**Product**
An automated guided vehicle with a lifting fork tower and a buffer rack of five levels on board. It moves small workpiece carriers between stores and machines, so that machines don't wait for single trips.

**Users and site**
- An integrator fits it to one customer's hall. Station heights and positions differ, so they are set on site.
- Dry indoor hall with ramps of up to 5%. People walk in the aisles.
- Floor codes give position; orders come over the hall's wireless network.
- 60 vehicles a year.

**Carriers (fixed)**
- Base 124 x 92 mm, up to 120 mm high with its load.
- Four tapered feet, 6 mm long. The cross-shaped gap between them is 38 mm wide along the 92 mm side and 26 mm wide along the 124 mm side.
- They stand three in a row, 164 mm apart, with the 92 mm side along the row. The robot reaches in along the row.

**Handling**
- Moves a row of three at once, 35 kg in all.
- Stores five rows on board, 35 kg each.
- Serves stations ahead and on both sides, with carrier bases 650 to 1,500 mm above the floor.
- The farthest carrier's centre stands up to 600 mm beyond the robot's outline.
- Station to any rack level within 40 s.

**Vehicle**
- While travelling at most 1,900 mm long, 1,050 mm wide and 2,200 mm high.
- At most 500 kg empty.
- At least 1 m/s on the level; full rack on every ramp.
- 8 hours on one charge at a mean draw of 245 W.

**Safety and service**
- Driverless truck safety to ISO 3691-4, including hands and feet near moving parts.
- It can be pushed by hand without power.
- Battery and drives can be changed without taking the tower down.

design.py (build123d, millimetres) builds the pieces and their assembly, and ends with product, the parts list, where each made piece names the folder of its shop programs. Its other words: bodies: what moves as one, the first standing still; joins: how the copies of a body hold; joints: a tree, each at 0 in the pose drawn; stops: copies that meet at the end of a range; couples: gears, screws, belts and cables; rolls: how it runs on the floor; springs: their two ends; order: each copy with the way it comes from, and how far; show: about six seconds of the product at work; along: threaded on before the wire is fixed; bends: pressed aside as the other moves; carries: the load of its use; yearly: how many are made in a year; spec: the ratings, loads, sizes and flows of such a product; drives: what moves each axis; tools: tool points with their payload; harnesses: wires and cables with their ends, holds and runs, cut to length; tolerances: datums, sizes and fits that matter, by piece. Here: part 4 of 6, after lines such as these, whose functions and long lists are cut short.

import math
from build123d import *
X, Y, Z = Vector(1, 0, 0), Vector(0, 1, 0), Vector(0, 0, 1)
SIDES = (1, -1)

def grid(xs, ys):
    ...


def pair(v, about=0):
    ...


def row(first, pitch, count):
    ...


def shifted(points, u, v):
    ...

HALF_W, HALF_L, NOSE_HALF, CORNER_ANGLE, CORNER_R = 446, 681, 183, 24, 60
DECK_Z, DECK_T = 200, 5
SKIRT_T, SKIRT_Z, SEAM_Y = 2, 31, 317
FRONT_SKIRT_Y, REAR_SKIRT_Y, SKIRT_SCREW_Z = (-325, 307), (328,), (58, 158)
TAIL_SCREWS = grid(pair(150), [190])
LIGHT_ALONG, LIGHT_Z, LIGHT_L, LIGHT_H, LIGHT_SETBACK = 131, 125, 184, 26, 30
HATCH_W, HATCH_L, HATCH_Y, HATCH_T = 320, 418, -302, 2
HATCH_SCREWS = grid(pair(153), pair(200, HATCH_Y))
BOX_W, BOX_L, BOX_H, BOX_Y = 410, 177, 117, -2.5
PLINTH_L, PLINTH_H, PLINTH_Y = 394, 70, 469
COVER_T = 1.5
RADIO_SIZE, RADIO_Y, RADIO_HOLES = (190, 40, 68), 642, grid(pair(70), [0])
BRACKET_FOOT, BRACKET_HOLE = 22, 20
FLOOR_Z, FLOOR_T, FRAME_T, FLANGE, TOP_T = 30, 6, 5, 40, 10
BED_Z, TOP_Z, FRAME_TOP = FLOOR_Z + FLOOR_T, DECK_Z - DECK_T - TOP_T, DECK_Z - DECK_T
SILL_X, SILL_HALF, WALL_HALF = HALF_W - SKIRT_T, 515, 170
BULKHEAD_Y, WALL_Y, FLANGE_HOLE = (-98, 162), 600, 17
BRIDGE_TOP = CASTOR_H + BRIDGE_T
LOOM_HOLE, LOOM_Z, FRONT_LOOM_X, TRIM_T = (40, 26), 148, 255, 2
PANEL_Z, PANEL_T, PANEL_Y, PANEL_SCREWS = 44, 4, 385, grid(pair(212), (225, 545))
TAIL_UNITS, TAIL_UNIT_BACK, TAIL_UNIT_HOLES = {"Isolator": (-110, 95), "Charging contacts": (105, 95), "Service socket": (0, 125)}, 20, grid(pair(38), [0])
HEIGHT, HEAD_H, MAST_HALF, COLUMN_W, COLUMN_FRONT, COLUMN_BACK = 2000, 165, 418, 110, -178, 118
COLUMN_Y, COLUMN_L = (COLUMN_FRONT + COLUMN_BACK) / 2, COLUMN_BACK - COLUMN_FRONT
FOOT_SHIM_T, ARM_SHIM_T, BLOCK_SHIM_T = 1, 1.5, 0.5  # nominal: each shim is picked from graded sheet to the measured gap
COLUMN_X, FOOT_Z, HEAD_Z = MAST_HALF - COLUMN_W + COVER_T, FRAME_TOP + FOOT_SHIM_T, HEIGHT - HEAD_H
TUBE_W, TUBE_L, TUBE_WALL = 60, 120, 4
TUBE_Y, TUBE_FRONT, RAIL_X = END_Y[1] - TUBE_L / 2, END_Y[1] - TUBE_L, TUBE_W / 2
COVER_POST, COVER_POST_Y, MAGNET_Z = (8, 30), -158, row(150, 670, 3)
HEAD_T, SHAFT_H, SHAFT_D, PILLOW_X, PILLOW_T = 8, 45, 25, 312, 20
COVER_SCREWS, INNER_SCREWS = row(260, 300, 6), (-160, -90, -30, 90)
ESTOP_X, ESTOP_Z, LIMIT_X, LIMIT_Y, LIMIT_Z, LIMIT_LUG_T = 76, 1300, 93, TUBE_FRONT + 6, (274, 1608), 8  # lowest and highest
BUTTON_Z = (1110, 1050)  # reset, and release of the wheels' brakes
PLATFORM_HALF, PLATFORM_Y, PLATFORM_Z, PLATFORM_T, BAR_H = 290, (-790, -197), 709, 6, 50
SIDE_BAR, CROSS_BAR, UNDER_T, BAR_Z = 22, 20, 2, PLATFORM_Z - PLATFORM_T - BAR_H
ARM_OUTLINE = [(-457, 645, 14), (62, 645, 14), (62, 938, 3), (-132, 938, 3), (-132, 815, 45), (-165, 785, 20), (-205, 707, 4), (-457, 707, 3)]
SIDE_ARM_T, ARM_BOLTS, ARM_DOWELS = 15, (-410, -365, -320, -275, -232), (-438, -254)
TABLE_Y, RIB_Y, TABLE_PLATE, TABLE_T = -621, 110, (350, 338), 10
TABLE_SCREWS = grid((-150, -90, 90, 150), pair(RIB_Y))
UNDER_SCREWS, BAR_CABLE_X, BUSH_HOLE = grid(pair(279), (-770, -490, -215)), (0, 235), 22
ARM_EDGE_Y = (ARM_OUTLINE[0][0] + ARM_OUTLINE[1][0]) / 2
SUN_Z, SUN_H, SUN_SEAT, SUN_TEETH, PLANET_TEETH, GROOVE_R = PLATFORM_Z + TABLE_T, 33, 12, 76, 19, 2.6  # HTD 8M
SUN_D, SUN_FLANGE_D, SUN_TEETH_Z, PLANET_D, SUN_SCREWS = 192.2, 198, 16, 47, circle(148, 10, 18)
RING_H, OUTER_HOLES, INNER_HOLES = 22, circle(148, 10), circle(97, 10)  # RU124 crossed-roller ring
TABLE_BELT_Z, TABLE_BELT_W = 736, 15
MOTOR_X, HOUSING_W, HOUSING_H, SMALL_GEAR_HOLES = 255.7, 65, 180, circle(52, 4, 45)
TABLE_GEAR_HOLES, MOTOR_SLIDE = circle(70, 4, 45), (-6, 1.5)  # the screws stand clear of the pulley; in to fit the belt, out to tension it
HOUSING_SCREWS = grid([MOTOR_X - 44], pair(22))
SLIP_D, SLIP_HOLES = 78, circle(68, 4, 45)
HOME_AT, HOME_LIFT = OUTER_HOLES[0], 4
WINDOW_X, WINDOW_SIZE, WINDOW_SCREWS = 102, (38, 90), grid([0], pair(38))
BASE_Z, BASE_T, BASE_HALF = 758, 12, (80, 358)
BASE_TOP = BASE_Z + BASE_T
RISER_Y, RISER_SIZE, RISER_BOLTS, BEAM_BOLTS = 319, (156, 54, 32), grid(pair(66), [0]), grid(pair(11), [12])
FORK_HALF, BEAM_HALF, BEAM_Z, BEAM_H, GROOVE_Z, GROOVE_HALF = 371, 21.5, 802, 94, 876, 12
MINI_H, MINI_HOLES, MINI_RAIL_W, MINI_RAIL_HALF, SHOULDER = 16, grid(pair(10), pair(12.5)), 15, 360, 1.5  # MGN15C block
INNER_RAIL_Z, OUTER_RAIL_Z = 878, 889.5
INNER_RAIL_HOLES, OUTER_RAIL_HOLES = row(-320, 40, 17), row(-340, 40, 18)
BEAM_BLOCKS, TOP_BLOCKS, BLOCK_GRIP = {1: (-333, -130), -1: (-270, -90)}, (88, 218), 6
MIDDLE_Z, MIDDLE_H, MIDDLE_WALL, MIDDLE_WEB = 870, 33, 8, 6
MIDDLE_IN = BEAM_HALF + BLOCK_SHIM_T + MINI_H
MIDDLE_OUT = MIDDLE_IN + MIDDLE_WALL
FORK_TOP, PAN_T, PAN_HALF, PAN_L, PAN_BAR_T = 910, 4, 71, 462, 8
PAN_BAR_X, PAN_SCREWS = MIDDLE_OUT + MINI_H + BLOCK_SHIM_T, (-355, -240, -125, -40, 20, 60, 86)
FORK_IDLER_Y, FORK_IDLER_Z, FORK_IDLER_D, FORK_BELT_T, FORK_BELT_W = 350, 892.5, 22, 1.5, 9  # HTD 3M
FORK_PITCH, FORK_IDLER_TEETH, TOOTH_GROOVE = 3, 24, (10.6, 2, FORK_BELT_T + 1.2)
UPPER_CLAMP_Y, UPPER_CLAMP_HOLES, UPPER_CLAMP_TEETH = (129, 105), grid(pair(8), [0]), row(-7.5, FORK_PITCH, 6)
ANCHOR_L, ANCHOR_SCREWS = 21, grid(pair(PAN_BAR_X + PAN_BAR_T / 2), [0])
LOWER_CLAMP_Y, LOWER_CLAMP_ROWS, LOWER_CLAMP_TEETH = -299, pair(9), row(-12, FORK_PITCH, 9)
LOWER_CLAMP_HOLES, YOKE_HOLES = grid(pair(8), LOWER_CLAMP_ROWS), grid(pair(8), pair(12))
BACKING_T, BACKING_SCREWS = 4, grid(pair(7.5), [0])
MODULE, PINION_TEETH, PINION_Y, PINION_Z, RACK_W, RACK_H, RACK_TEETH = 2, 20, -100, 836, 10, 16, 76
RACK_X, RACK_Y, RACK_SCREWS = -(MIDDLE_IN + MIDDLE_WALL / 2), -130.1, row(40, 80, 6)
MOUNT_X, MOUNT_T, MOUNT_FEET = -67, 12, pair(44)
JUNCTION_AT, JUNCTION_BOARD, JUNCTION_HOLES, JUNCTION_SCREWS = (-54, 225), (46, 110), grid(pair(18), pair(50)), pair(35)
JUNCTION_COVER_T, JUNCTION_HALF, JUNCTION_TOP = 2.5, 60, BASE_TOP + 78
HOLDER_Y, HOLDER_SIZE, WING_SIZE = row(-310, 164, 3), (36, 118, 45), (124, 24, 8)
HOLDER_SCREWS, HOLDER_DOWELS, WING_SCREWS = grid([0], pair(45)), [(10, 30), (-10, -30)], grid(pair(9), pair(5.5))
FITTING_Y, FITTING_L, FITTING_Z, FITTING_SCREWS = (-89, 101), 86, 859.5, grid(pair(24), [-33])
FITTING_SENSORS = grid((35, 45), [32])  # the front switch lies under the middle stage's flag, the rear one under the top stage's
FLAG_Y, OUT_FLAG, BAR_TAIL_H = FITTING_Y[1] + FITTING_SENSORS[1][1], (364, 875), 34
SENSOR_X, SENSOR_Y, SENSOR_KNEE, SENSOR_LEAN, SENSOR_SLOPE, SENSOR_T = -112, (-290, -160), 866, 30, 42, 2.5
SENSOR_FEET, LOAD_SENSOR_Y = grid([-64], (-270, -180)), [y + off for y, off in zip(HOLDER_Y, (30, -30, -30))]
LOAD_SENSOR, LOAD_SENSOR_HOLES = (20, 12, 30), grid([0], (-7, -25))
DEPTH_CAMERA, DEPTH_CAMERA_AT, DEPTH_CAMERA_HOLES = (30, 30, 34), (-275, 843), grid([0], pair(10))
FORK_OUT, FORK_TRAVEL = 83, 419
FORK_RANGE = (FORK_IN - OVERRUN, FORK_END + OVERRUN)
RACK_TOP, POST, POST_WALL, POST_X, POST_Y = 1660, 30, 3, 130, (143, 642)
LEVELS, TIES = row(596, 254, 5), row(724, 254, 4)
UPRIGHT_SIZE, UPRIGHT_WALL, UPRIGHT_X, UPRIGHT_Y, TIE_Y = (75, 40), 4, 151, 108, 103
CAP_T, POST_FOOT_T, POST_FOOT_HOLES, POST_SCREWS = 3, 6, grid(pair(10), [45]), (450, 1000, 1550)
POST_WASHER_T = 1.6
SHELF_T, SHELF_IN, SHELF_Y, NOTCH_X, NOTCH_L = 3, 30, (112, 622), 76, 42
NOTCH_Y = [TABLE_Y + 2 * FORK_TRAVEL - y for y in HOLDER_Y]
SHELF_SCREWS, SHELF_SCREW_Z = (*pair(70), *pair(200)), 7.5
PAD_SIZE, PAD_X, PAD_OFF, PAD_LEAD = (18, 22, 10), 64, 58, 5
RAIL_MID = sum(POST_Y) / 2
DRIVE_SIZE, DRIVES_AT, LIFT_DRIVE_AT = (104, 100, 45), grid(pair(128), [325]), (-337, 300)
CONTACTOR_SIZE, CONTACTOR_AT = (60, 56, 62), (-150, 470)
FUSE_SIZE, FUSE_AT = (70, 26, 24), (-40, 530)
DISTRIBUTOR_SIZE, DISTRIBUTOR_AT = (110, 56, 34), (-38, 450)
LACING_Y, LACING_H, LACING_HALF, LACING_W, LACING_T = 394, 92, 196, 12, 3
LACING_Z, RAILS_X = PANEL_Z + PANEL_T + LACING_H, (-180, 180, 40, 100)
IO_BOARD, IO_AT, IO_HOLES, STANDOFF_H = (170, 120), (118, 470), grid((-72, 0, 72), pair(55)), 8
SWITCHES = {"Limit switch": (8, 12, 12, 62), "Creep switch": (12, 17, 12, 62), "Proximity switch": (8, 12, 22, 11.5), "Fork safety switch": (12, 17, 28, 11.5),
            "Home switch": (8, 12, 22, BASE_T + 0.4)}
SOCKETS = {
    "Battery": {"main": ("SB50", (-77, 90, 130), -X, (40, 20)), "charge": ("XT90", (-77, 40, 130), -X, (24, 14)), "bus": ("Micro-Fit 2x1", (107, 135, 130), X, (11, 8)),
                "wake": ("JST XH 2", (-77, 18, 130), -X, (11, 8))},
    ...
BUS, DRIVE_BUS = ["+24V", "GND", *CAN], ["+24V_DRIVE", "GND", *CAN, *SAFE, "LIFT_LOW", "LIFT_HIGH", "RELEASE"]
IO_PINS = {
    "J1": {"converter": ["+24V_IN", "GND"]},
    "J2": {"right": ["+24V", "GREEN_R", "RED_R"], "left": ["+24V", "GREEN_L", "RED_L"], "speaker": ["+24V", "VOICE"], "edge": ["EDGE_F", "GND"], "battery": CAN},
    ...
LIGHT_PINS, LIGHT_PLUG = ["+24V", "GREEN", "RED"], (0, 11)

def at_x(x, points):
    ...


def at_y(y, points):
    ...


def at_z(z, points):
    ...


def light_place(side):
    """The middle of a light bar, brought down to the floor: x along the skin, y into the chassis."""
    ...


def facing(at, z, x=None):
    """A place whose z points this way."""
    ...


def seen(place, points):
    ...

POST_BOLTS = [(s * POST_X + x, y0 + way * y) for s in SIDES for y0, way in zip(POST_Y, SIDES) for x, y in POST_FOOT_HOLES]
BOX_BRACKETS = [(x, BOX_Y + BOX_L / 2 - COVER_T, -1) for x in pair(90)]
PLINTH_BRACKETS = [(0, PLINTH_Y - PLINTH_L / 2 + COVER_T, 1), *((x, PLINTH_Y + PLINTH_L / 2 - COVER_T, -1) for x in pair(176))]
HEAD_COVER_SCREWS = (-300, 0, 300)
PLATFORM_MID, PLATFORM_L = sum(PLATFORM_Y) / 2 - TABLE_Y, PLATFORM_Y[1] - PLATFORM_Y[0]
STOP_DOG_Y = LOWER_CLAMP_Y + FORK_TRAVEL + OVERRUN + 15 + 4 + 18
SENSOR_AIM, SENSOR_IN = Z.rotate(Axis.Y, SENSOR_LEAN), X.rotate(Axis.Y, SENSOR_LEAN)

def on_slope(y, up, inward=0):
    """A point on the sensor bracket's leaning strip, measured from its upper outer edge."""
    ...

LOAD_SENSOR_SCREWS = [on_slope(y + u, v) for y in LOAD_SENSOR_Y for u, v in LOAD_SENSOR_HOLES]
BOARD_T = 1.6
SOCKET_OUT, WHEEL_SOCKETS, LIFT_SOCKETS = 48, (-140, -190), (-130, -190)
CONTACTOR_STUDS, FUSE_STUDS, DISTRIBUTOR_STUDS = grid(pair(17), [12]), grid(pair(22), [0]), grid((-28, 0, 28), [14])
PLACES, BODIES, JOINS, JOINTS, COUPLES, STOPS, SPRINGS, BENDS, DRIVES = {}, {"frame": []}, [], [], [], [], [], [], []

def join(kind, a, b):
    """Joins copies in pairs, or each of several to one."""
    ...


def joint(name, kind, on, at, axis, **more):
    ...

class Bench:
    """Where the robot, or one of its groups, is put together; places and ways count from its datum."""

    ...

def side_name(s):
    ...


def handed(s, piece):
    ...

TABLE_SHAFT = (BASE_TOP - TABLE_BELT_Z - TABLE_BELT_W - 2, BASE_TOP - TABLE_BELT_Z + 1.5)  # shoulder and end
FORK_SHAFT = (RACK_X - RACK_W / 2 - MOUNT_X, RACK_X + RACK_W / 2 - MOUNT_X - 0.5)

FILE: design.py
def fit_table(main):
    b = Bench("table bearing", main.datum, "lift")
    b.fit("Table plate", Pos(0, 0, PLATFORM_Z))
    sun = b.fit("Sun pulley", Pos(0, 0, SUN_Z))
    b.screws("Sunk", 6, 20, at_z(PLATFORM_Z, SUN_SCREWS), -Z)
    seat = SUN_Z + SUN_SEAT
    b.step(b.place("Roller ring outer", Pos(0, 0, seat)) + b.place("Roller ring inner", Pos(0, 0, seat), "table"), Z, 40)
    home, *others = at_z(seat + RING_H - 5.4, OUTER_HOLES)
    b.screws("Cap", 5, 25, others, Z)
    b.fit("Home spacer", Pos(home), Z, 20)  # this screw's head stands proud, 1 under the home switch, from which the ring's face stays 4.6 off
    b.screws("Cap", 5, 30, [home + HOME_LIFT * Z], Z)
    main.take(b)
    main.screws("Sunk", 6, 30, at_z(SUN_Z, TABLE_SCREWS), Z, "lift")
    main.fit("Table hub", Pos(0, 0, seat + RING_H))
    b, down = Bench("fork base", main.datum, "table"), facing((MOTOR_X, 0, BASE_TOP), -Z)
    b.fit("Fork base", Pos(0, 0, BASE_Z))
    motor = b.step(b.place("Table gear servo", down) + b.place("Table gear shaft", down, "table pulley"), Z, 50)
    b.screws("Button", 5, 20, at_z(BASE_Z, shifted(TABLE_GEAR_HOLES, MOTOR_X, 0)), -Z)  # tightened from below, with the motor turned out over the platform's front edge
    planet = b.fit("Table pulley", Pos(MOTOR_X, 0, TABLE_BELT_Z + TABLE_BELT_W / 2), -Z, 30, "table pulley")
    b.fit("Washer M5", down * Pos(0, 0, TABLE_SHAFT[1] + 0.5), -Z, 10, "table pulley")
    b.screws("Button", 5, 12, seen(down, [(TABLE_SHAFT[1] + 2) * Z]), -Z, "table pulley")
    main.take(b)
    main.screws("Sunk", 5, 30, at_z(BASE_TOP, INNER_HOLES), Z)
    belt = main.fit("Table belt", Pos(0, 0, TABLE_BELT_Z + TABLE_BELT_W / 2), "wound")  # it lies round the sun before the base goes on
    main.step(main.place("Slip ring housing", Pos(0, 0, BASE_TOP)) + main.place("Slip ring core", Pos(0, 0, BASE_TOP), "lift"), Z, 130)
    main.screws("Cap", 4, 16, at_z(BASE_TOP + 6, SLIP_HOLES), Z)
    main.fit("Home switch", facing((*HOME_AT, BASE_TOP), -Z), Z, 30)
    main.fit("Inspection lid", Pos(WINDOW_X, 0, BASE_TOP))
    main.screws("Black", 3, 6, at_z(BASE_TOP + 2, shifted(WINDOW_SCREWS, WINDOW_X, 0)), Z)
    holes = shifted(JUNCTION_HOLES, *JUNCTION_AT)
    main.fit("Board spacer", [Pos(at) for at in at_z(BASE_TOP, holes)])
    main.fit("Junction board", Pos(*JUNCTION_AT, BASE_TOP + STANDOFF_H))
    main.screws("Cap", 3, 14, at_z(BASE_TOP + STANDOFF_H + BOARD_T, holes), Z)
    b = Bench("motor housing", main.datum * Pos(MOTOR_X, 0, BASE_TOP), "table")
    shell = b.fit("Motor housing", Location())
    join("weld", b.fit("Housing cap", Pos(0, 0, HOUSING_H - CAP_T)) + b.fit("Housing foot", Location(), -X), shell)
    main.take(b)
    main.screws("Button", 5, 12, at_z(BASE_TOP + CAP_T, HOUSING_SCREWS), Z)
    joint("table", "hinge", "lift", (0, TABLE_Y, seat + RING_H / 2), Z, range=[-180, 90], after={"fork": -FORK_OUT})
    joint("table pulley", "hinge", "table", (MOTOR_X, TABLE_Y, BASE_TOP), Z)
    COUPLES.append({"follows": "table pulley", "drive": "table", "between": planet + sun, "belt": belt[0]})
    DRIVES.append({"joint": "table", "by": motor, "rated": 54, "peak": 140, "speed": 60, "brake": True})


def fit_sensors(main):
    """A carrier counts as seated within 2 of its taught distance; one that stands on its feet is 7 further. The camera checks station or rack level before the fork goes out."""
    b = Bench("fork sensors", main.datum, "table")
    b.fit("Sensor bracket", Location())
    b.fit("Load sensor", [facing(on_slope(y, 0, SENSOR_T + LOAD_SENSOR[1] / 2), SENSOR_AIM, lead) for y, lead in zip(LOAD_SENSOR_Y, (Y, -Y, -Y))], SENSOR_IN, 40)
    b.screws("Button", 3, 8, LOAD_SENSOR_SCREWS, -SENSOR_IN)
    b.fit("Depth camera", Pos(SENSOR_X + SENSOR_T, *DEPTH_CAMERA_AT), -Y, 40)
    b.screws("Button", 4, 8, at_x(SENSOR_X, shifted(DEPTH_CAMERA_HOLES, *DEPTH_CAMERA_AT)), -X)
    main.take(b)
    main.screws("Button", 4, 8, at_z(BASE_TOP + SENSOR_T, SENSOR_FEET), Z)


def on_wall(x, y, z, way):
    """Place of a fork rail or block whose seat lies at x, and which stands out this way."""
    return facing((x, y, z), Y, way * Z)


def build_middle_stage(datum):
    b, web = Bench("middle stage", datum, "fork"), MIDDLE_Z + MIDDLE_H - MIDDLE_WEB
    b.fit("Middle stage", Pos(0, 0, MIDDLE_Z))
    for s in SIDES:
        b.fit("Inner fork rail", on_wall(s * MIDDLE_IN, 0, INNER_RAIL_Z, -s), -Z, 40)
        b.screws("Button", 4, 14, at_x(s * MIDDLE_OUT, grid(INNER_RAIL_HOLES, [INNER_RAIL_Z])), s * X)
        b.fit("Outer fork rail", on_wall(s * MIDDLE_OUT, 0, OUTER_RAIL_Z, s), s * X, 20)
        b.screws("Cap", 3, 10, at_x(s * (MIDDLE_OUT + 5.5), grid(OUTER_RAIL_HOLES, [OUTER_RAIL_Z])), s * X)
    b.fit("Fork rack", Pos(RACK_X, RACK_Y, MIDDLE_Z), -Z, 30)
    b.screws("Sunk", 3, 40, at_z(MIDDLE_Z + MIDDLE_H, [(RACK_X, RACK_Y + y) for y in RACK_SCREWS]), Z)
    for s, idler in ((-1, "front fork idler"), (1, "rear fork idler")):
        yoke, axle = Bench(idler + " yoke", datum, "fork"), Vector(0, s * FORK_IDLER_Y, FORK_IDLER_Z)
        fork = yoke.fit("Idler yoke", Pos(0, axle.Y, web) * Rot(0, 0, 90 + s * 90))
        yoke.step(yoke.place("Fork idler sleeve", facing(axle, X)) + yoke.place("Fork idler", facing(axle, X), idler), Z, 30)
        join("press", yoke.fit("Dowel 5x20", facing(axle - 10 * X, X), X, 30), fork)
        b.take(yoke, -Z, 60)
        b.screws("Sunk", 3, 12, at_z(web + 3, shifted(YOKE_HOLES, 0, axle.Y)), Z)
        joint(idler, "hinge", "fork", datum.position + axle, X)
    dog = b.fit("Stop dog", Pos(0, STOP_DOG_Y, web), -Z, 50)
    b.screws("Sunk", 3, 12, at_z(web + 3, shifted(YOKE_HOLES, 0, STOP_DOG_Y)), Z)
    join("glue", b.fit("Stop pad", [Pos(0, y, web - 5) for y in (29 - FORK_IDLER_Y, STOP_DOG_Y - 20)], -Z, 50), ["Idler yoke-1"] + dog)
    b.fit("Fork belt", facing((0, -FORK_IDLER_Y, FORK_IDLER_Z), X), "threaded")  # an open length that ends in the two upper clamps
    y = LOWER_CLAMP_Y + FORK_OUT
    b.fit("Lower belt clamp", facing((0, y, GROOVE_Z + BACKING_T), -Z), [1.7 * Z, 16 * X, -60 * Z], body="table")
    b.fit("Clamp backing", Pos(0, y, GROOVE_Z), -Z, 40, "table")
    b.screws("Sunk", 3, 12, at_z(GROOVE_Z, shifted(BACKING_SCREWS, 0, y)), -Z, "table")
    # This steel head is the front switch's flag: it comes over it at the end of the working stroke
    b.fit("Plate spacer", facing((MIDDLE_OUT, *OUT_FLAG), X), X, 20)
    b.screws("Cap", 5, 16, at_x(MIDDLE_OUT + PANEL_Z - BED_Z, [OUT_FLAG]), X)
    return b


def build_top_stage(datum):
    b, under = Bench("top stage", datum, "fork top"), FORK_TOP - PAN_T
    plate = b.fit("Fork top plate", Pos(0, 0, under))
    join("press", b.fit("Dowel 4x12", [Pos(at) for y in HOLDER_Y for at in at_z(under, shifted(HOLDER_DOWELS, 0, y))], Z, 20), plate)
    b.fit("Holder", [Pos(0, y, FORK_TOP) for y in HOLDER_Y], Z, 30)
    b.screws("Sunk", 4, 20, at_z(under, [h for y in HOLDER_Y for h in shifted(HOLDER_SCREWS, 0, y)]), -Z)
    b.fit("Holder bar", [Pos(0, y, WING_TOP - WING_SIZE[2]) for y in HOLDER_Y], Z, 30)
    b.screws("Sunk", 4, 20, at_z(WING_TOP, [h for y in HOLDER_Y for h in shifted(WING_SCREWS, 0, y)]), Z)
    for s in SIDES:
        b.fit(handed(s, "Fork side bar"), Pos(s * PAN_BAR_X, 0, under), -Z, 30)
        b.screws("Sunk", 3, 12, at_z(FORK_TOP, grid([s * (PAN_BAR_X + PAN_BAR_T / 2)], PAN_SCREWS)), Z)
        b.fit("Block shim", [Pos(s * (PAN_BAR_X - BLOCK_SHIM_T / 2), y, OUTER_RAIL_Z) for y in TOP_BLOCKS], -Z, 40)
        b.fit("Fork guide block", [on_wall(s * MIDDLE_OUT, y, OUTER_RAIL_Z, s) for y in TOP_BLOCKS], -Z, 40)
        b.screws("Sunk", 3, 12, at_x(s * (PAN_BAR_X + PAN_BAR_T), [h for y in TOP_BLOCKS for h in shifted(MINI_HOLES, y, OUTER_RAIL_Z)]), s * X)
    # This steel head is the rear switch's flag: it stands 1.3 over it only when both stages are drawn in, which proves the belt
    b.screws("Button", 4, 8, [Vector(PAN_BAR_X + PAN_BAR_T / 2, FLAG_Y, under - BAR_TAIL_H)], -Z)
    return b


WING_TOP = FORK_TOP + HOLDER_SIZE[2] + 1


def fit_fork(main):
    # No stop keeps the fork off the mast and the shelves: the controls let it out only at taught angles and levels
    joint("fork", "slide", "table", (0, TABLE_Y - 200, INNER_RAIL_Z), -Y, range=list(FORK_RANGE))
    joint("fork top", "slide", "fork", (0, TABLE_Y, OUTER_RAIL_Z), -Y, range=list(FORK_RANGE))
    b = Bench("fork", main.datum, "table")
    b.fit("Fork beam", Pos(0, 0, BEAM_Z))
    for s, ys in BEAM_BLOCKS.items():
        b.fit("Block shim", [Pos(s * (BEAM_HALF + BLOCK_SHIM_T / 2), y, INNER_RAIL_Z) for y in ys], s * X, 30)
        b.fit("Fork guide block", [on_wall(s * MIDDLE_IN, y, INNER_RAIL_Z, -s) for y in ys], s * X, 30)
        b.screws("Cap", 3, 10, at_x(s * (BEAM_HALF - BLOCK_GRIP), [h for y in ys for h in shifted(MINI_HOLES, y, INNER_RAIL_Z)]), -s * X)
    b.take(build_middle_stage(main.datum * Pos(0, -FORK_OUT)), -Y, 700)
    b.screws("Cap", 3, 30, at_z(GROOVE_Z - 20, shifted(LOWER_CLAMP_HOLES, 0, LOWER_CLAMP_Y)), -Z)  # the front pad brings the clamp over its holes
    b.fit("Riser", [Pos(0, s * RISER_Y, BASE_TOP) * Rot(0, 0, 90 - s * 90) for s in SIDES], -Z, 30)
    b.screws("Cap", 8, 30, at_z(BASE_TOP + 18, [(x, s * (RISER_Y + y)) for s in SIDES for x, y in BEAM_BOLTS]), -Z)
    for piece, y in zip(("Front switch bracket", "Switch bracket"), FITTING_Y):
        b.fit(piece, Pos(BEAM_HALF, y, FITTING_Z), X, 60)
    b.screws("Button", 4, 8, at_x(BEAM_HALF + 2.5, [h for y in FITTING_Y for h in shifted(FITTING_SCREWS, y, FITTING_Z)]), X)
    for piece, y, (u, v) in zip(("Proximity switch", "Fork safety switch"), FITTING_Y, FITTING_SENSORS):
        b.fit(piece, Pos(BEAM_HALF + u, y + v, FITTING_Z - 2.5), -Z, 20)
    main.take(b)
    main.screws("Cap", 8, 30, at_z(BEAM_Z - 13, [h for s in SIDES for h in shifted(RISER_BOLTS, 0, s * RISER_Y)]), Z)


def fit_fork_drive(main):
    b, axle = Bench("fork drive", main.datum, "table"), facing((MOUNT_X, PINION_Y, PINION_Z), X)
    # The pinion stands so that a tooth lies in a gap of the rack
    mesh = axle * Rot(0, 0, 90 - math.degrees((RACK_Y - FORK_OUT + math.pi * MODULE / 2 - PINION_Y) / (MODULE * PINION_TEETH / 2)))
    b.fit("Motor mount", Pos(MOUNT_X, PINION_Y, BASE_TOP))
    motor = b.step(b.place("Fork gear servo", axle) + b.place("Fork gear shaft", mesh, "fork pinion"), -X, 50)
    b.screws("Sunk", 5, 20, at_x(MOUNT_X + MOUNT_T, shifted(SMALL_GEAR_HOLES, PINION_Y, PINION_Z)), X)
    pinion = b.fit("Fork pinion", mesh * Pos(0, 0, FORK_SHAFT[0]), X, 20, "fork pinion")
    b.fit("Washer M5", axle * Pos(0, 0, FORK_SHAFT[1] + 0.5), X, 10, "fork pinion")
    b.screws("Button", 5, 12, seen(axle, [(FORK_SHAFT[1] + 2) * Z]), X, "fork pinion")
    main.take(b, -X, 100)
    main.screws("Cap", 5, 25, at_z(BASE_TOP + 15, shifted(grid([MOUNT_T / 2], MOUNT_FEET), MOUNT_X, PINION_Y)), Z)
    ends = [y - 2 * FORK_OUT for y in UPPER_CLAMP_Y]
    for piece in ("Upper belt clamp", "Clamp shim"):  # the belt's ends are lifted for the clamps
        main.fit(piece, [Pos(0, y, FORK_TOP - PAN_T - 1) for y in ends], Z, 30, "fork top")
    main.fit("Belt anchor", [Pos(0, y, FORK_TOP - PAN_T) for y in ends], Z, 30, "fork top")
    main.screws("Sunk", 3, 8, at_z(FORK_TOP, [h for y in ends for h in shifted(UPPER_CLAMP_HOLES, 0, y)]), Z, "fork top")
    main.take(build_top_stage(main.datum * Pos(0, -2 * FORK_OUT)), -Y, 650)
    main.screws("Button", 4, 12, at_z(FORK_TOP, [h for y in ends for h in shifted(ANCHOR_SCREWS, 0, y)]), Z, "fork top")
    joint("fork pinion", "hinge", "table", (RACK_X, TABLE_Y + PINION_Y, PINION_Z), X)
    per_mm = 360 / (FORK_IDLER_TEETH * FORK_PITCH)
    COUPLES.extend([{"follows": "fork pinion", "drive": "fork", "ratio": 360 / (math.pi * MODULE * PINION_TEETH), "between": pinion + ["Fork rack-1"]},
                    {"follows": "front fork idler", "drive": "fork", "ratio": per_mm, "between": ["Fork idler-1", "Lower belt clamp-1"], "belt": "Fork belt-1"},
                    {"follows": "rear fork idler", "drive": "front fork idler", "between": ["Fork idler-2", "Fork idler-1"], "belt": "Fork belt-1"},
                    {"follows": "fork top", "drive": "front fork idler", "ratio": 1 / per_mm, "between": ["Upper belt clamp-1", "Fork idler-1"], "belt": "Fork belt-1"}])
    STOPS.extend({"joint": "fork", "at": end, "between": [f"Stop pad-{k}", "Lower belt clamp-1"]} for k, end in enumerate(FORK_RANGE, 1))
    DRIVES.append({"joint": "fork", "by": motor, "rated": 600, "peak": 1200, "speed": 100, "brake": True})


def fit_uprights(main):
    for s in SIDES:
        b = Bench(f"{side_name(s)} upright")
        upright = b.fit(handed(s, "Rack upright"), Pos(s * UPRIGHT_X, UPRIGHT_Y, DECK_Z + 1))
        cap = b.fit("Upright cap", Pos(s * UPRIGHT_X, UPRIGHT_Y, RACK_TOP - CAP_T))
        join("weld", cap + b.fit("Rack tie", [Pos(s * (COLUMN_X - COVER_T), TIE_Y, z) * Rot(0, 0, 90 - s * 90) for z in TIES], s * X), upright)
        join("crimp", b.fit("Rivet nut", [facing(at, -Y) for at in at_y(POST_Y[0] - POST / 2, grid([s * POST_X], POST_SCREWS))], Y, 20), upright)
        main.take(b, Y, 50)
        main.screws("Cap", 6, 18, at_x(s * (COLUMN_X + TUBE_WALL), grid([TIE_Y], TIES)), s * X, aside=s * 120 * X)


def fit_rack(main):
    b = Bench("rack")
    posts = []
    for piece, y, turn in (("Front post", POST_Y[0], 0), ("Rear post", POST_Y[1], 180)):
        feet = b.fit("Post foot", [Pos(x, y, DECK_Z) * Rot(0, 0, turn) for x in pair(POST_X)])
        posts.append(b.fit(piece, [Pos(x, y, DECK_Z + POST_FOOT_T) for x in pair(POST_X)]))
        join("weld", feet, posts[-1])  # TIG, in a jig
        join("weld", b.fit("Post cap", [Pos(x, y, RACK_TOP - CAP_T) for x in pair(POST_X)]), posts[-1])
    back, bars = b.fit("Rack back bar", [Pos(0, POST_Y[1], z) for z in LEVELS], Y, 50), {}
    for k, s in enumerate(SIDES):
        bars[s] = b.fit("Rack side bar", [Pos(s * POST_X, RAIL_MID, z) * Rot(0, 0, 90 - s * 90) for z in LEVELS], s * X, 50)
        join("weld", bars[s], [posts[0][k]])
        join("weld", bars[s] + back, [posts[1][k]])
    for s in SIDES:
        for level, z in enumerate(LEVELS, 1):
            shelf = Bench(f"{side_name(s)} shelf {level}", Pos(0, 0, z))
            sheet = shelf.fit(handed(s, "Shelf"), Location())
            join("weld", shelf.fit("Shelf pad", [Pos(s * PAD_X, v) for y in NOTCH_Y for v in pair(PAD_OFF, y)], Z, 30), sheet)
            nuts = at_x(s * (POST_X - POST / 2), [(RAIL_MID + y, z + SHELF_SCREW_Z) for y in SHELF_SCREWS])
            join("crimp", b.fit("Rivet nut", [facing(at, s * X) for at in nuts], -s * X, 20), [bars[s][level - 1]])
            b.take(shelf, -Y, 560)
            b.screws("Button", 4, 12, [at - s * SHELF_T * X for at in nuts], -s * X)
    main.take(b, [40 * Z, 600 * Y])
    main.screws("Cap", 6, 20, at_z(DECK_Z + POST_FOOT_T, POST_BOLTS), Z)
    seats = at_y(POST_Y[0] - POST / 2 + POST_WALL, grid(pair(POST_X), POST_SCREWS))
    main.fit("Washer M4", [facing(at, Y) for at in seats], Y, 60)
    main.screws("Button", 4, 12, [at + POST_WASHER_T * Y for at in seats], Y, aside=40 * Y)


def fit_covers(main):
    for s in SIDES:
        b = Bench(f"{side_name(s)} column cover", Pos(s * COLUMN_X, 0, FOOT_Z))
        cover = b.fit(handed(s, "Column cover"), Location())
        magnets = b.fit("Cover magnet", [Pos(s * COVER_POST[0], COLUMN_FRONT + COVER_T, z) * Rot(0, s * 90, 0) for z in MAGNET_Z], [10 * Y, -s * 50 * X])
        join("glue", magnets, cover)
        for piece, z in [("Stop button", ESTOP_Z), *grid(["Push button"], BUTTON_Z if s < 0 else ())]:
            b.fit(piece, facing((s * ESTOP_X, COLUMN_BACK, z - FOOT_Z), Y), Y, 40)
            b.fit("Stop button nut", facing((s * ESTOP_X, COLUMN_BACK - COVER_T, z - FOOT_Z), -Y), -Y, 40)
        main.take(b, s * X, 150)
        join("magnet", magnets, [f"Cover post-{SIDES.index(s) + 1}"])
        main.screws("Button", 4, 8, at_y(COLUMN_BACK, grid([s * (COLUMN_X + RAIL_X)], COVER_SCREWS)), Y)
    b = Bench("head cover", Pos(0, 0, HEAD_Z))
    cover = b.fit("Head cover", Pos(0, COLUMN_Y))
    magnets = b.fit("Cover magnet", [Pos(x, COLUMN_FRONT + COVER_T, HEAD_T) for x in pair(200)], -Z, 40)
    join("glue", magnets, cover)
    main.take(b)
    join("magnet", magnets, ["Head plate-1"])
    main.screws("Button", 4, 8, at_y(COLUMN_BACK, grid(HEAD_COVER_SCREWS, [HEAD_Z + HEAD_T / 2])), Y)
    main.fit("Deck box", Pos(0, BOX_Y, DECK_Z), Z, 130)
    b = Bench("plinth", Pos(0, 0, DECK_Z))
    b.fit("Plinth", Pos(0, PLINTH_Y))
    b.fit("Wireless client", Pos(0, RADIO_Y, PLINTH_H))
    b.screws("Button", 4, 8, at_z(PLINTH_H - COVER_T, shifted(RADIO_HOLES, 0, RADIO_Y)), -Z)
    main.take(b, [130 * Z, -45 * Y, 450 * X])
    for x, y, way in BOX_BRACKETS + PLINTH_BRACKETS:
        main.screws("Button", 3, 6, [Vector(x, y - way * COVER_T, DECK_Z + BRACKET_HOLE)], -way * Y)
    for end, name in ((-1, "Front"), (1, "Rear")):
        b = Bench(f"{name.lower()} skirt")
        sheet = b.fit(f"{name} skirt", Location())
        join("glue", b.fit(f"{name} safety edge", Pos(0, 0, SKIRT_Z) * Rot(0, 0, 90 - end * 90), -Z, 40), sheet)  # self-adhesive
        for s in SIDES if end < 0 else ():
            join("glue", b.fit("Light lens", light_place(s) * facing((0, SKIRT_T, LIGHT_Z), -Y), Y.rotate(Axis.Z, s * CORNER_ANGLE), 20), sheet)  # acrylic foam tape, whose thickness is left out
        main.take(b, end * Y, 1050 if end < 0 else 400)
    for s in SIDES:
        main.screws("Button", 5, 8, at_x(s * HALF_W, grid(FRONT_SKIRT_Y + REAR_SKIRT_Y, SKIRT_SCREW_Z)), s * X)
    main.screws("Button", 5, 12, at_y(HALF_L, TAIL_SCREWS), Y)
    b = Bench("junction cover", Pos(0, TABLE_Y + JUNCTION_AT[1]), "table")
    cover = b.fit("Junction cover", Location())
    join("glue", b.fit("Chafe pad", facing((-50, 10 - JUNCTION_HALF, JUNCTION_TOP), -Z), -Z, 100), cover)
    main.take(b, -X, 100)
    main.screws("Button", 4, 8, at_x(-BASE_HALF[0] - JUNCTION_COVER_T, [(TABLE_Y + JUNCTION_AT[1] + v, BASE_Z + BASE_T / 2) for v in JUNCTION_SCREWS]), -X, "table")
    b = Bench("under cover", Pos(0, TABLE_Y, BAR_Z - UNDER_T), "lift")
    cover = b.fit("Under cover", Location())
    join("glue", b.fit("Safety mat", Pos(0, PLATFORM_MID), -Z, 30), cover)  # it stops the lift on whatever lies on the deck
    main.take(b, -Z, 50)
    main.screws("Button", 4, 8, at_z(BAR_Z - UNDER_T, UNDER_SCREWS), -Z, "lift")
    for s in SIDES:
        edge = main.fit("Arm edge", Pos(s * (PLATFORM_HALF + SIDE_ARM_T / 2), ARM_EDGE_Y, ARM_OUTLINE[0][1]), -Z, 30, "lift")
        join("glue", edge, [handed(s, "Side arm") + "-1"])  # self-adhesive
        wire_arm_edge(main, s, edge[0])
    main.fit("Hatch", Pos(0, HATCH_Y, DECK_Z), Z, 50)
    main.screws("Black", 3, 6, at_z(DECK_Z + HATCH_T, HATCH_SCREWS), Z)


# ---------------------------------------------------------------- wiring
# Supply rails
#   BAT+   51.2 V, 50 A   pack > main fuse > isolator, in 16 mm2. Travel (38 A with the controls) and handling (26 A) never run together
#   CHARGE+  58 V, 20 A   the tail's contacts go to the pack's own charge port, which is dead until the computer asks for it over CAN
#   FUSED+   58 V, 20 A   the service socket, between main fuse and isolator. A hand charger's pilot pair wakes a flat or tripped pack, which then charges by its main port;
#                         with the isolator on, the charger alone also feeds the controls, the brake release and the lift, which raises the platform off the hatch
#   +48V   51.2 V, 50 A   behind the safety contactor; the distributor fuses each drive at 20 A and the platform at 5 A
#   AUX+   51.2 V, 4 A    ahead of the contactor, fused at 10 A, to the converter
#   +24V   24 V, 5 A      converter (8.3 A) > IO board; computer, safety controller, scanners, lights and +24V_AUX take 3.6 A
#   +24V_DRIVE  24 V, 4 A   its own fuse on the IO board; the three drives' logic and brakes take 2.1 A
#   +24V_AUX  24 V, 2 A   fused again on the IO board, for the slip ring and the thin leads of switches and buttons
# Unit: its driver or input; its harness
#   wheel motors, brakes, encoders: servo drives 1 and 2; Right and Left motor, Right and Left encoder
#   lift motor, brake, encoder: servo drive 3; Lift motor
#   table and fork motors, brakes, encoders: drivers built in; Right column, energy chain, slip ring, Table
#   sine and cosine of the wheels' and the lift's encoders: safety controller, which chooses the scanners' fields by them, watches the creep speed, and holds the wheels to 0.1 m/s until the lift is down; Speed
#   table home switch, fork-out switch, three load sensors: inputs of those drivers; depth camera: CAN; Table
#   fork safety switch (two OSSDs; without them only the short, creeping pick lift is allowed): safety controller; Table, Right column, Deck
#   lift limit switches: limit inputs of servo drive 3; Left column, Drive control and its links
#   creep switch (two OSSDs): safety controller, which proves the lift's position on it at each pass, and allows only creep until it has; Left column, Deck
#   reset button: safety controller; Left column, Deck
#   brake release button, for pushing by hand: servo drives 1 and 2, while the safety controller holds STO; Left column, Drive control
#   stop buttons (two channels in series), safety edges, mat with arm edges, the contactor's mirror contact: safety controller; the columns, Nose, Tail, Deck
#   scanners: two OSSDs to the safety controller, three lines from it that choose the field, Ethernet from one diagonal pair to the computer; Front link, Rear link
#   precharge relay: PRECHARGE, a low-side output of the IO board. It charges the drives through 22 ohms (2.3 A, some 0.5 s); only when all five report the pack's
#     voltage within 1 V does the computer let the safety controller raise SAFE1 and SAFE2, and the relay then drops; Drive control
#   contactor coils and the STO inputs of all five drives: SAFE1 and SAFE2, which drop after a braked stop (SS1); Drive control, Right column
#   lights and voice alarm: low-side outputs of the IO board; Nose
#   the pack's BMS: CAN; Nose
#   floor camera and wireless client: PoE ports of the computer; Camera link, Rear link

HARNESSES = []
SUPPLIES = {"+48V": "red", "+24V": "brown", "+24V_AUX": "brown", "+24V_DRIVE": "brown", "GND": "blue"}
COLOURS = {**SUPPLIES, "CAN_H": "yellow", "CAN_L": "green"}
TUBE_X, MOUNT_H, RAIL_TIES = COLUMN_X + TUBE_W, 5, (350, 230, 125, 35, -50)

def settle_ends():
    """Ends are given on their pieces; this carries them to where the copies stand."""
    for end in (end for harness in HARNESSES for end in harness["ends"].values() if "on" in end):
        piece, _, k = end["on"].rpartition("-")
        copy = Bench(piece, PLACES[piece][int(k) - 1])
        end.update({key: copy.way(end[key]) for key in ("out", "row") if key in end}, at=list(seen(copy.datum, [end["at"]])[0]))


def net_amps(net, supply):
    return min(supply, 0.8 if net == "+24V_AUX" else supply if net in SUPPLIES else 0.1)


def straight(places, holds):
    """Holds in a line, with the free lengths between them."""
    return holds[:1] + [v for a, b, hold in zip(places, places[1:], holds[1:]) for v in (abs(b - a) + 0.5, hold)]


class Harness:
    """A loom that is laid at the step which the line has reached; its points count from the bench's datum."""

    def __init__(self, bench, name):
        self.bench, self.pins = bench, {}
        self.entry = {"name": name, "after": bench.steps[-1]["put"][0], "ends": {}, "holds": {}, "runs": [], "wires": [], "cables": []}
        HARNESSES.append(self.entry)

    def point(self, at):
        return list(self.bench.datum.position + Vector(at))

    def end(self, key, copy, by, at, out, row=None, **more):
        self.entry["ends"][key] = {"on": copy, "by": by, "at": at, "out": out, **({"row": row} if row else {}), **more}

    def plug(self, key, copy, socket, row=None, **more):
        by, at, out, _ = SOCKETS[copy.rpartition("-")[0]][socket]
        self.end(key, copy, by, at, out, row or (Y if out.X else X), **more)

    def board(self, copy, pins, *refs):
        for ref in refs:
            self.entry["ends"][ref] = {"board": copy, "ref": ref}
            nets = [(unit, net) for unit, group in pins[ref].items() for net in group]
            for pin, (unit, net) in enumerate(nets, 1):
                self.pins.setdefault(unit, []).append((net, ref, pin))

    def tie(self, key, copy, at, along):
        self.entry["holds"][key] = {**({"tie": copy} if copy else {}), "at": self.point(at), "along": list(along)}
        return key

    def mount(self, key, copy, at, way, along, d, body=None, way_in=Z):
        """Sticks a tie mount on a face, and ties a bundle of diameter d to it. Those in the chassis go in while it is open."""
        place = facing(at, way, along.cross(way))
        if Vector(at).Z < TOP_Z:
            mount = CHASSIS.fit("Tie mount", place, way_in if way.Z > 0 else [-10 * Z, -50 * Y, 200 * Z] if way.Z else [way * 40, 200 * Z])
        else:
            mount = self.bench.fit("Tie mount", place, way, 60 if body == "lift" else 12, body)  # on the lift it comes in past the lock screw's head
        self.entry["after"] = self.bench.steps[-1]["put"][0]
        join("glue", mount, [copy])
        return self.tie(key, mount[0], Vector(at) + way * (MOUNT_H + d / 2), along)

    def along_rail(self, rail, x, ys, d):
        """Ties the bundle to a cable rail, and gives the run between the ties."""
        return straight(ys, [self.tie(f"rail{n}", rail, (x, y, LACING_Z + LACING_T + d / 2), Y) for n, y in enumerate(ys, 1)])

    def under_bar(self, xs, off, d):
        return straight(xs, [self.tie(f"bar{n}", "Lacing bar-1", (x, LACING_Y + off, LACING_Z - LACING_T - d / 2), X) for n, x in enumerate(xs, 1)])

    def up_mast(self, y, zs, d):
        return straight(zs, [self.mount(f"mast{z}", "Left mast tube-1", (-TUBE_X, y, z), -X, Z, d) for z in zs])

    def run(self, *via, **more):
        self.entry["runs"].append({"via": [self.point(v) if isinstance(v, tuple) else v for v in via], **more})

    def wire(self, net, a, b, kind, amps):
        self.entry["wires"].append([net, a, b, kind, amps])

    def feed(self, unit, size, amps, nets=None):
        """Single wires from a board's pins to a unit, in the order of its pins; size and amps are those of the supply."""
        for k, (net, ref, pin) in enumerate(self.pins[unit]):
            name = net if not nets or nets[k] == net else f"{net}>{nets[k]}"
            self.wire(name, f"{ref}.{pin}", f"{unit}.{k + 1}", f"{size if net in SUPPLIES else 'AWG22'} {COLOURS.get(net, 'white')}", net_amps(net, amps))

    def cable(self, kind, d, a, b, cores=(), **more):
        self.entry["cables"].append({"kind": kind, "d": d, "from": a, "to": b, **({"cores": [[net, str(i), str(j), *rest] for net, i, j, *rest in cores]} if cores else {}), **more})

    def lead(self, unit, kind="3x0.14 cable", d=3.5, amps=0.02, first=1):
        """One cable from a board's pins to a unit."""
        self.cable(kind, d, self.pins[unit][0][1], unit, [(net, pin, k, COLOURS.get(net, "black"), net_amps(net, amps)) for k, (net, _, pin) in enumerate(self.pins[unit], first)])

    def sensor(self, unit, copy, at, out):
        """A unit that comes with its cable."""
        cores = len(self.pins[unit])
        self.end(unit, copy, "lead", at, out)
        self.lead(unit, f"{cores}x0.14 cable", 3.5 if cores == 3 else 3.7, 0.02 if cores == 3 else 0.13)

    def switch(self, unit, copy):
        self.sensor(unit, copy, (0, 0, -SWITCHES[copy.rpartition("-")[0]][2]), -Z)


def stud(copy, k, out):
    """A ring terminal on a unit's stud."""
    tops = {"Contactor": at_z(CONTACTOR_SIZE[2], CONTACTOR_STUDS), "Main fuse": at_z(FUSE_SIZE[2], FUSE_STUDS), "Distributor": at_z(DISTRIBUTOR_SIZE[2], DISTRIBUTOR_STUDS)}
    return (copy + "-1", "ring M6", tops[copy][k], out, Z) if copy in tops else (copy + "-1", "ring M6", (pair(15)[k], 0, -TAIL_UNIT_BACK), out, -Z)


def second_ring(copy, k, out):
    """A ring terminal on top of another."""
    name, by, at, out, axis = stud(copy, k, out)
    return name, by, Vector(at) + 2 * axis, out, axis


def wire_supply(b):
    h = Harness(b, "Battery")
    h.plug("pack", "Battery-1", "main")
    h.plug("port", "Battery-1", "charge")
    h.plug("wake", "Battery-1", "wake")
    h.end("pilot", "Service socket-1", "JST XH 2", (0, -11, -TAIL_UNIT_BACK), -Z, X)
    for key, ring in (("fuse", stud("Main fuse", 1, -X)), ("minus", stud("Distributor", 0, -X)), ("shoe1", stud("Charging contacts", 0, -Y)), ("shoe2", stud("Charging contacts", 1, -Y))):
        h.end(key, *ring)
    rail = h.along_rail("Cable rail-1", RAILS_X[0], RAIL_TIES, 15.5)
    h.run("pack", 135, (-155, -212, 166), (-182, -190, 156), h.tie("fork", None, (-180, -150, 151), Y))
    h.run("port", 205, (-160, -262, 166), (-196, -215, 154), "fork")
    h.run("wake", 250, (-165, -284, 166), (-204, -225, 156), "fork", cover="twisted")
    h.run(*rail, 101, "fork", cover="braid")
    h.run(rail[0], 195, (-150, 410, 155), (-112, 445, 125), "minus")
    h.run(rail[0], 265, (-135, 440, 160), (-104, 515, 115), "fuse")
    h.run(rail[0], 160, (-220, 400, 152), h.mount("bridge", "Castor bridge-3", (-276, 455, BRIDGE_TOP), Z, Y, 9.6), 240, (-235, 560, 150),
          h.mount("wall1", "Tail wall-1", (-130, WALL_Y - FRAME_T, 160), -Y, X, 9.6),
          91, h.mount("wall2", "Tail wall-1", (-40, WALL_Y - FRAME_T, 160), -Y, X, 9.6), 91, h.mount("wall3", "Tail wall-1", (50, WALL_Y - FRAME_T, 160), -Y, X, 9.6), cover="ties")
    h.run("wall2", 95, (-8, 555, 152), "pilot", cover="twisted")
    h.run("wall3", 105, "shoe1")
    h.run("wall3", 80, "shoe2")
    h.wire("PACK+", "pack.1", "fuse.1", "16 mm2 flex red", 40)
    h.wire("GND", "pack.2", "minus.1", "16 mm2 flex black", 40)
    h.wire("CHARGE+", "port.1", "shoe1.1", "6 mm2 flex red", 20)
    h.wire("CHARGE-", "port.2", "shoe2.1", "6 mm2 flex black", 20)
    for pin, net in enumerate(("WAKE+", "WAKE-"), 1):
        h.wire(net, f"pilot.{pin}", f"wake.{pin}", "AWG22 white", 0.02)
    for name, net, first, second, *way in (
            ("Fuse link", "FUSED+", stud("Main fuse", 0, Y), stud("Isolator", 0, X), 100, (-28, 574, 84)),
            ("Isolator link", "BAT+", stud("Isolator", 1, -X), stud("Contactor", 1, Y), 115, (-170, 560, 100)),
            ("Contactor link", "+48V", stud("Contactor", 0, Y), stud("Distributor", 2, Y), 180, (-110, 522, 128), (-30, 505, 100))):
        h = Harness(b, name)
        h.end("a", *first)
        h.end("b", *second)
        h.run("a", *way, "b")
        h.wire(net, "a.1", "b.1", "16 mm2 flex red", 40)
    h = Harness(b, "Auxiliary link")
    h.end("a", *second_ring("Isolator", 1, -Y))
    h.end("b", *stud("Distributor", 1, Y))
    h.run("a", 200, (-118, 560, 148), (-50, 515, 120), "b")
    h.wire("BAT+", "a.1", "b.1", "16 mm2 flex red", 4)
    for k, (name, net, colour, ring, *way) in enumerate((("Service plus", "FUSED+", "red", second_ring("Main fuse", 0, X), 135, (62, 556, 104)),
                                                         ("Service minus", "GND", "black", second_ring("Distributor", 0, Y), 140, (-72, 555, 124)))):
        h = Harness(b, name)
        h.end("a", *stud("Service socket", k, SIDES[k] * X))
        h.end("b", *ring)
        h.run("a", *way, "b")
        h.wire(net, "a.1", "b.1", f"16 mm2 flex {colour}", 20)
    for k, (side, *way) in enumerate((("right", 170, (-5, 410, 122), (85, 368, 128)), ("left", 150, (-70, 420, 124), (-140, 372, 130)), ("lift", 150, (-100, 425, 120), (-145, 415, 85))), 1):
        h = Harness(b, f"{side.title()} drive supply")
        h.plug("fuse", "Distributor-1", side, keyed="by length and label")
        h.plug("drive", f"Servo drive-{k}", "supply")
        beyond = [h.mount("plate", "Electrical plate-1", (-180, 415, PANEL_Z + PANEL_T), Z, X, 9.2), 240, (-218, 400, 75), (-240, 368, 100), (-335, 355, 122)] if side == "lift" else []
        h.run("fuse", *way, *beyond, "drive", **{"cover": "braid"} if beyond else {})
        h.wire("+48V", "fuse.1", "drive.1", "AWG12 silicone red", 17)
        h.wire("GND", "fuse.2", "drive.2", "AWG12 silicone black", 17)
    h = Harness(b, "Converter input")
    h.plug("fuse", "Distributor-1", "converter")
    h.plug("converter", "Converter-1", "in")
    h.run("fuse", 110, (-32, 390, 115), "converter")
    h.wire("AUX+", "fuse.1", "converter.1", "AWG16 red", 4)
    h.wire("GND", "fuse.2", "converter.2", "AWG16 black", 4)
    h = Harness(b, "Converter output")
    h.board("IO board-1", IO_PINS, "J1")
    h.plug("converter", "Converter-1", "out", keyed="by colour")
    h.run("J1", 115, (36, 392, 112), "converter")
    h.wire("+24V_IN", "J1.1", "converter.1", "AWG18 brown", 5.7)
    h.wire("GND", "J1.2", "converter.2", "AWG18 blue", 5.7)


MOTOR_CORES = [("U", 1, 1, "red", 14), ("V", 2, 2, "white", 14), ("W", 3, 3, "black", 14), ("FRAME", 4, 4, "green-yellow", 0), ("BRAKE+", 5, 5, "brown", 0.5), ("BRAKE-", 6, 6, "blue", 0.5)]
TRACKS = [("SIN", "white"), ("REFSIN", "brown"), ("COS", "green"), ("REFCOS", "yellow")]
ENCODER_CORES = [(net, k, k, colour, 0.1) for k, (net, colour) in enumerate([("+8V", "red"), ("0V", "black"), ("DATA+", "blue"), ("DATA-", "violet"), *TRACKS], 1)]


def wire_drives(b):
    for k, s in enumerate(SIDES, 1):
        h = Harness(b, f"{side_name(s).title()} motor")
        h.plug("drive", f"Servo drive-{k}", "motor")
        h.end("motor", f"Wheel gear servo-{k}", "M23 6", (SOCKET_OUT, 0, WHEEL_SOCKETS[0]), X)
        h.run("drive", 160, "motor", cover="braid")
        for net, pin, _, colour, amps in MOTOR_CORES:
            h.wire(net, f"drive.{pin}", f"motor.{pin}", f"AWG{12 if amps > 1 else 16} silicone {colour}", amps)
        h = Harness(b, f"{side_name(s).title()} encoder")
        h.plug("drive", f"Servo drive-{k}", "encoder")
        h.end("motor", f"Wheel gear servo-{k}", "M12 8", (SOCKET_OUT, 0, WHEEL_SOCKETS[1]), X)
        h.run("drive", 190, "motor")
        h.cable("8x0.14 screened chain cable, twisted pairs", 5.4, "drive", "motor", ENCODER_CORES)
    h = Harness(b, "Drive control")
    h.board("IO board-1", IO_PINS, "J4")
    h.plug("contactor", "Contactor-1", "coils")
    h.plug("precharge", "Distributor-1", "precharge")
    h.plug("right", "Servo drive-1", "control", keyed="by label")
    h.run("J4", 95, (148, 400, 112), h.mount("drive", "Servo drive-1", (150, 364, PANEL_Z + PANEL_T + DRIVE_SIZE[2]), Z, Y, 6), 105, (152, 305, 122), "right", cover="twisted")
    bar = h.under_bar((84, 24, -60), 4, 5)
    h.run("J4", 115, (135, 410, 120), *bar, 125, (-100, 408, 140), (-142, 435, 140), "contactor", cover="sleeve")
    h.run(bar[0], 150, (55, 408, 128), (15, 455, 122), "precharge")
    h.feed("right", "AWG20", 2.1)
    h.feed("contactor", "AWG22", 0.3)
    h.feed("precharge", "AWG22", 0.1)
    # Each drive passes the lines on from a socket of its own; the brake release ends at the wheels' drives
    for k, name, nets, xs, rise in ((1, "Left", DRIVE_BUS, (20, -40), (125, (-86, 280, 122))), (2, "Lift", DRIVE_BUS[:-1], (-212,), (140, (-298, 256, 112)))):
        h = Harness(b, f"{name} drive link")
        h.plug("a", f"Servo drive-{k}", "next", keyed="by label")
        h.plug("b", f"Servo drive-{k + 1}", "control", keyed="by label")
        ties = straight(xs, [h.mount(f"plate{n}", "Electrical plate-1", (x, 255, PANEL_Z + PANEL_T), Z, X, 6) for n, x in enumerate(xs, 1)])
        h.run("a", 135, (DRIVES_AT[k - 1][0] - 36, 272, 122), *ties, *rise, "b", cover="twisted")
        for pin, net in enumerate(nets, 1):
            h.wire(net, f"a.{pin}", f"b.{pin}", f"AWG{20 if net in SUPPLIES else 22} {COLOURS.get(net, 'white')}", net_amps(net, 1.4 / k))


def edge_plug(h, name):
    h.end("edge", f"{name} safety edge-1", "M5 3", (0, HALF_L, 12), -Y)
    h.lead("edge", "2x0.14 cable", 3.3)


def wire_nose_and_tail(b):
    h = Harness(b, "Nose")

    def floor(key, x, y, along, d):
        return h.mount(key, "Floor plate-1", (x, y, BED_Z), Z, along, d)

    h.board("IO board-1", IO_PINS, "J2")
    for k, side in enumerate(("right", "left"), 1):
        h.entry["ends"][side] = {"board": f"Light board-{k}", "ref": "J1", "after": "@top plate"}
        h.feed(side, "AWG22", 0.1, LIGHT_PINS)
    h.end("speaker", "Speaker-1", "JST XH 2", (0, 0, 0), -Z, X)
    h.feed("speaker", "AWG22", 0.2)
    h.plug("battery", "Battery-1", "bus")
    h.feed("battery", "AWG22", 0.1)
    edge_plug(h, "Front")
    ys, xs = row(-240, -135, 3), row(80, -88, 4)
    side = straight(ys, [floor(f"side{k}", RAILS_X[1], y, Y, 7.2) for k, y in enumerate(ys, 1)])
    front = straight(xs, [floor(f"front{k}", x, -548, X, 4.2) for k, x in enumerate(xs, 1)])
    rail = h.along_rail("Cable rail-2", RAILS_X[1], RAIL_TIES, 7.8)
    h.run("J2", 150, (178, 405, 152), *rail, 250, (180, -150, 146), *side, cover="braid")
    h.run(rail[-1], 170, (178, -120, 156), (150, -167, 166), "battery", cover="twisted")
    h.run("side3", 95, floor("corner", 240, -560, X, 3.2), 135, (275, -565, 105), "right", cover="sleeve")
    h.run("side3", 155, (181, -600, 46), floor("nose", 135, -630, X, 3.3), 170, (15, -622, 46), "edge")
    h.run("side3", 125, *front, 175, (-225, -548, 95), (-275, -562, 125), "left", cover="sleeve")  # it rises behind the scanner's fan
    h.run("front1", 135, (15, -562, 90), "speaker")
    h = Harness(b, "Tail")
    h.board("IO board-1", IO_PINS, "J5")
    edge_plug(h, "Rear")
    h.run("J5", 160, (145, 540, 135), (152, 572, 150), h.mount("wall", "Tail wall-1", (155, WALL_Y - FRAME_T, 110), -Y, Z, 3.3), 150, (178, 585, 48), (192, 618, 44), floor("tail", 150, 636, X, 3.3), 183, (15, 624, 46), "edge")


LATE = {"keyed": "by label", "after": "Safety controller-1"}
SCANNER_CORES = [(net, k, k, COLOURS.get(net, "white"), net_amps(net, 0.2)) for k, net in enumerate(("+24V", "GND", "OSSD1", "OSSD2", "FIELD1", "FIELD2", "FIELD3"), 1)]


def scanner_link(b, name, scanners, fork):
    """The cables of the two scanners at one end; the first also serves the navigation. They are laid while the chassis is open, and plugged once the deck's units are on."""
    h, (first, way), (second, other_way) = Harness(b, f"{name.title()} link"), *scanners.items()
    h.plug("computer", "Vehicle computer-1", name, **LATE)
    h.plug("safety", "Safety controller-1", name, **LATE)
    for key in ("io", "net"):
        h.plug(key, f"Laser scanner-{first}", key, way.cross(Z), exit=list(way))
    h.plug("other", f"Laser scanner-{second}", "io", other_way, exit=list(other_way))
    for n, (key, k) in enumerate((("io", first), ("other", second))):
        h.cable("8x0.14 screened cable", 5.4, "safety", key, [(net if net in SUPPLIES else f"{net}_{k}", pin + n * len(SCANNER_CORES), *rest) for net, pin, *rest in SCANNER_CORES])
    h.cable("Cat6 cable", 5.5, "computer", "net", amps=0.1)
    h.tie("fork", None, fork, Z)
    return h


def wire_scanners(b):
    h, wall, ys, last = scanner_link(b, "front", {1: Y, 3: Y}, (-12, -36, 178)), BULKHEAD_Y[0] + FRAME_T, (-250, -395), {}
    for s, d, length in ((-1, 10.9, 122), (1, 5.4, 145)):
        side = side_name(s)
        behind = h.mount(f"{side} wall", "Front bulkhead-1", (s * 100, wall, 135), Y, X, d)
        beyond = h.mount(f"{side} beyond", "Front bulkhead-1", (s * 350, BULKHEAD_Y[0], LOOM_Z), -Y, X, d)
        along = straight(ys, [h.mount(f"{side} sill{n}", handed(s, "Sill") + "-1", (s * (SILL_X - FRAME_T), y, LOOM_Z), -s * X, Y, d) for n, y in enumerate(ys, 1)])
        h.run("fork", length, behind, 272, (s * 205, -76, 143), (s * FRONT_LOOM_X, wall - FRAME_T / 2, LOOM_Z), (s * 295, -116, LOOM_Z), beyond, 190, *along, cover="braid")
        last[s] = along[-1]
    for a, length, c in (("computer", 85, "fork"), ("safety", 85, "fork"), (last[-1], 152, "io"), (last[-1], 127, "net"), (last[1], 127, "other")):
        h.run(a, length, c)
    h = scanner_link(b, "rear", {2: -X, 4: X}, (-12, 14, 185))
    h.plug("port", "Vehicle computer-1", "radio", **LATE)
    h.end("radio", "Wireless client-1", "RJ45", (0, 0, 0), -Z, X)
    h.cable("Cat6 cable", 5.5, "port", "radio", amps=0.1)
    rail, xs = h.along_rail("Short cable rail-1", RAILS_X[2], RAIL_TIES[2::-1], 13.2), (-70, -155)
    flange = straight(xs, [h.mount(f"flange{n}", "Tail wall-1", (x, WALL_Y - FLANGE + 9, TOP_Z - FRAME_T), -Z, X, 5.4) for n, x in enumerate(xs, 1)])
    h.run("fork", 145, (0, 60, 150), *rail, cover="braid")
    h.run(rail[-1], 370, (30, 490, 160), (15, 560, 218), "radio")
    h.run(rail[-1], 315, (55, 520, 158), h.mount("wall", "Tail wall-1", (158, WALL_Y - FRAME_T, 164), -Y, X, 10.9), cover="braid")
    h.run(rail[-1], 280, (10, 510, 165), *flange, 275, "other")
    for a, length, c in (("computer", 80, "fork"), ("port", 85, "fork"), ("safety", 85, "fork"), ("wall", 252, "io"), ("wall", 277, "net")):
        h.run(a, length, c)


def wire_speed(b):
    """Each servo drive passes its encoder's sine and cosine on to the safety controller."""
    h = Harness(b, "Speed")

    def floor(key, x, y, along, d):
        return h.mount(key, "Floor plate-1", (x, y, BED_Z), Z, along, d, way_in=[60 * Z, 40 * Y, 200 * Z] if y > BULKHEAD_Y[1] else Z)

    h.plug("safety", "Safety controller-1", "speed", **LATE)
    for k, key in enumerate(("right", "left", "lift")):
        h.plug(key, f"Servo drive-{k + 1}", "monitor", keyed="by length and label")
        h.cable("4x0.14 screened cable, twisted pairs", 4.6, "safety", key, [(f"{net}_{key.upper()}", 4 * k + pin, pin, colour, 0.02) for pin, (net, colour) in enumerate(TRACKS, 1)])
    meet = floor("meet", -42, 112, Y, 9.6)
    h.run("right", 170, floor("floor1", 70, 190, X, 4.6), 176, (-15, 190, 50), (-38, 164, 55), meet)
    h.run("left", 172, (-50, 170, 66), meet)
    h.run("lift", 115, floor("floor2", -235, 190, X, 4.6), 95.5, floor("floor3", -140, 190, X, 4.6), 160, (-70, 192, 54), (-48, 164, 57), meet)
    h.run(meet, 314, (-34, 62, 100), (-22, 62, 200), (-22, 36, 246), "safety", cover="braid")


def wire_deck(b):
    h = Harness(b, "Deck")
    h.board("IO board-1", IO_PINS, "J3")
    for key, copy, socket, amps in (("computer", "Vehicle computer-1", "bus", 1.2), ("safety", "Safety controller-1", "io", 1)):
        h.plug(key, copy, socket)
        h.feed(key, "AWG22", amps)
    h.run("J3", 150, (104, 405, 153), *h.along_rail("Short cable rail-2", RAILS_X[3], RAIL_TIES[:3], 9.4), 140, (50, 76, 156), h.tie("fork", None, (10, 56, 190), Z), cover="braid")
    for key, length in (("computer", 75), ("safety", 105)):
        h.run("fork", length, key, cover="braid")
    h = Harness(b, "Camera link")
    h.plug("computer", "Vehicle computer-1", "camera", keyed="by label")
    h.plug("camera", "Floor camera-1", "net")
    h.run("computer", 110, "camera")
    h.cable("Cat6 cable", 5.5, "computer", "camera", amps=0.1)


SERVICE_LOOP = 250  # a button's lead lets its cover stand 180 off the column, where a hand reaches the plug


def stop_plug(h, k):
    h.end("stop", f"Stop button-{k}", "JST XH 4", (0, 0, -24), -Z, X)
    h.feed("stop", "AWG22", 0.1)
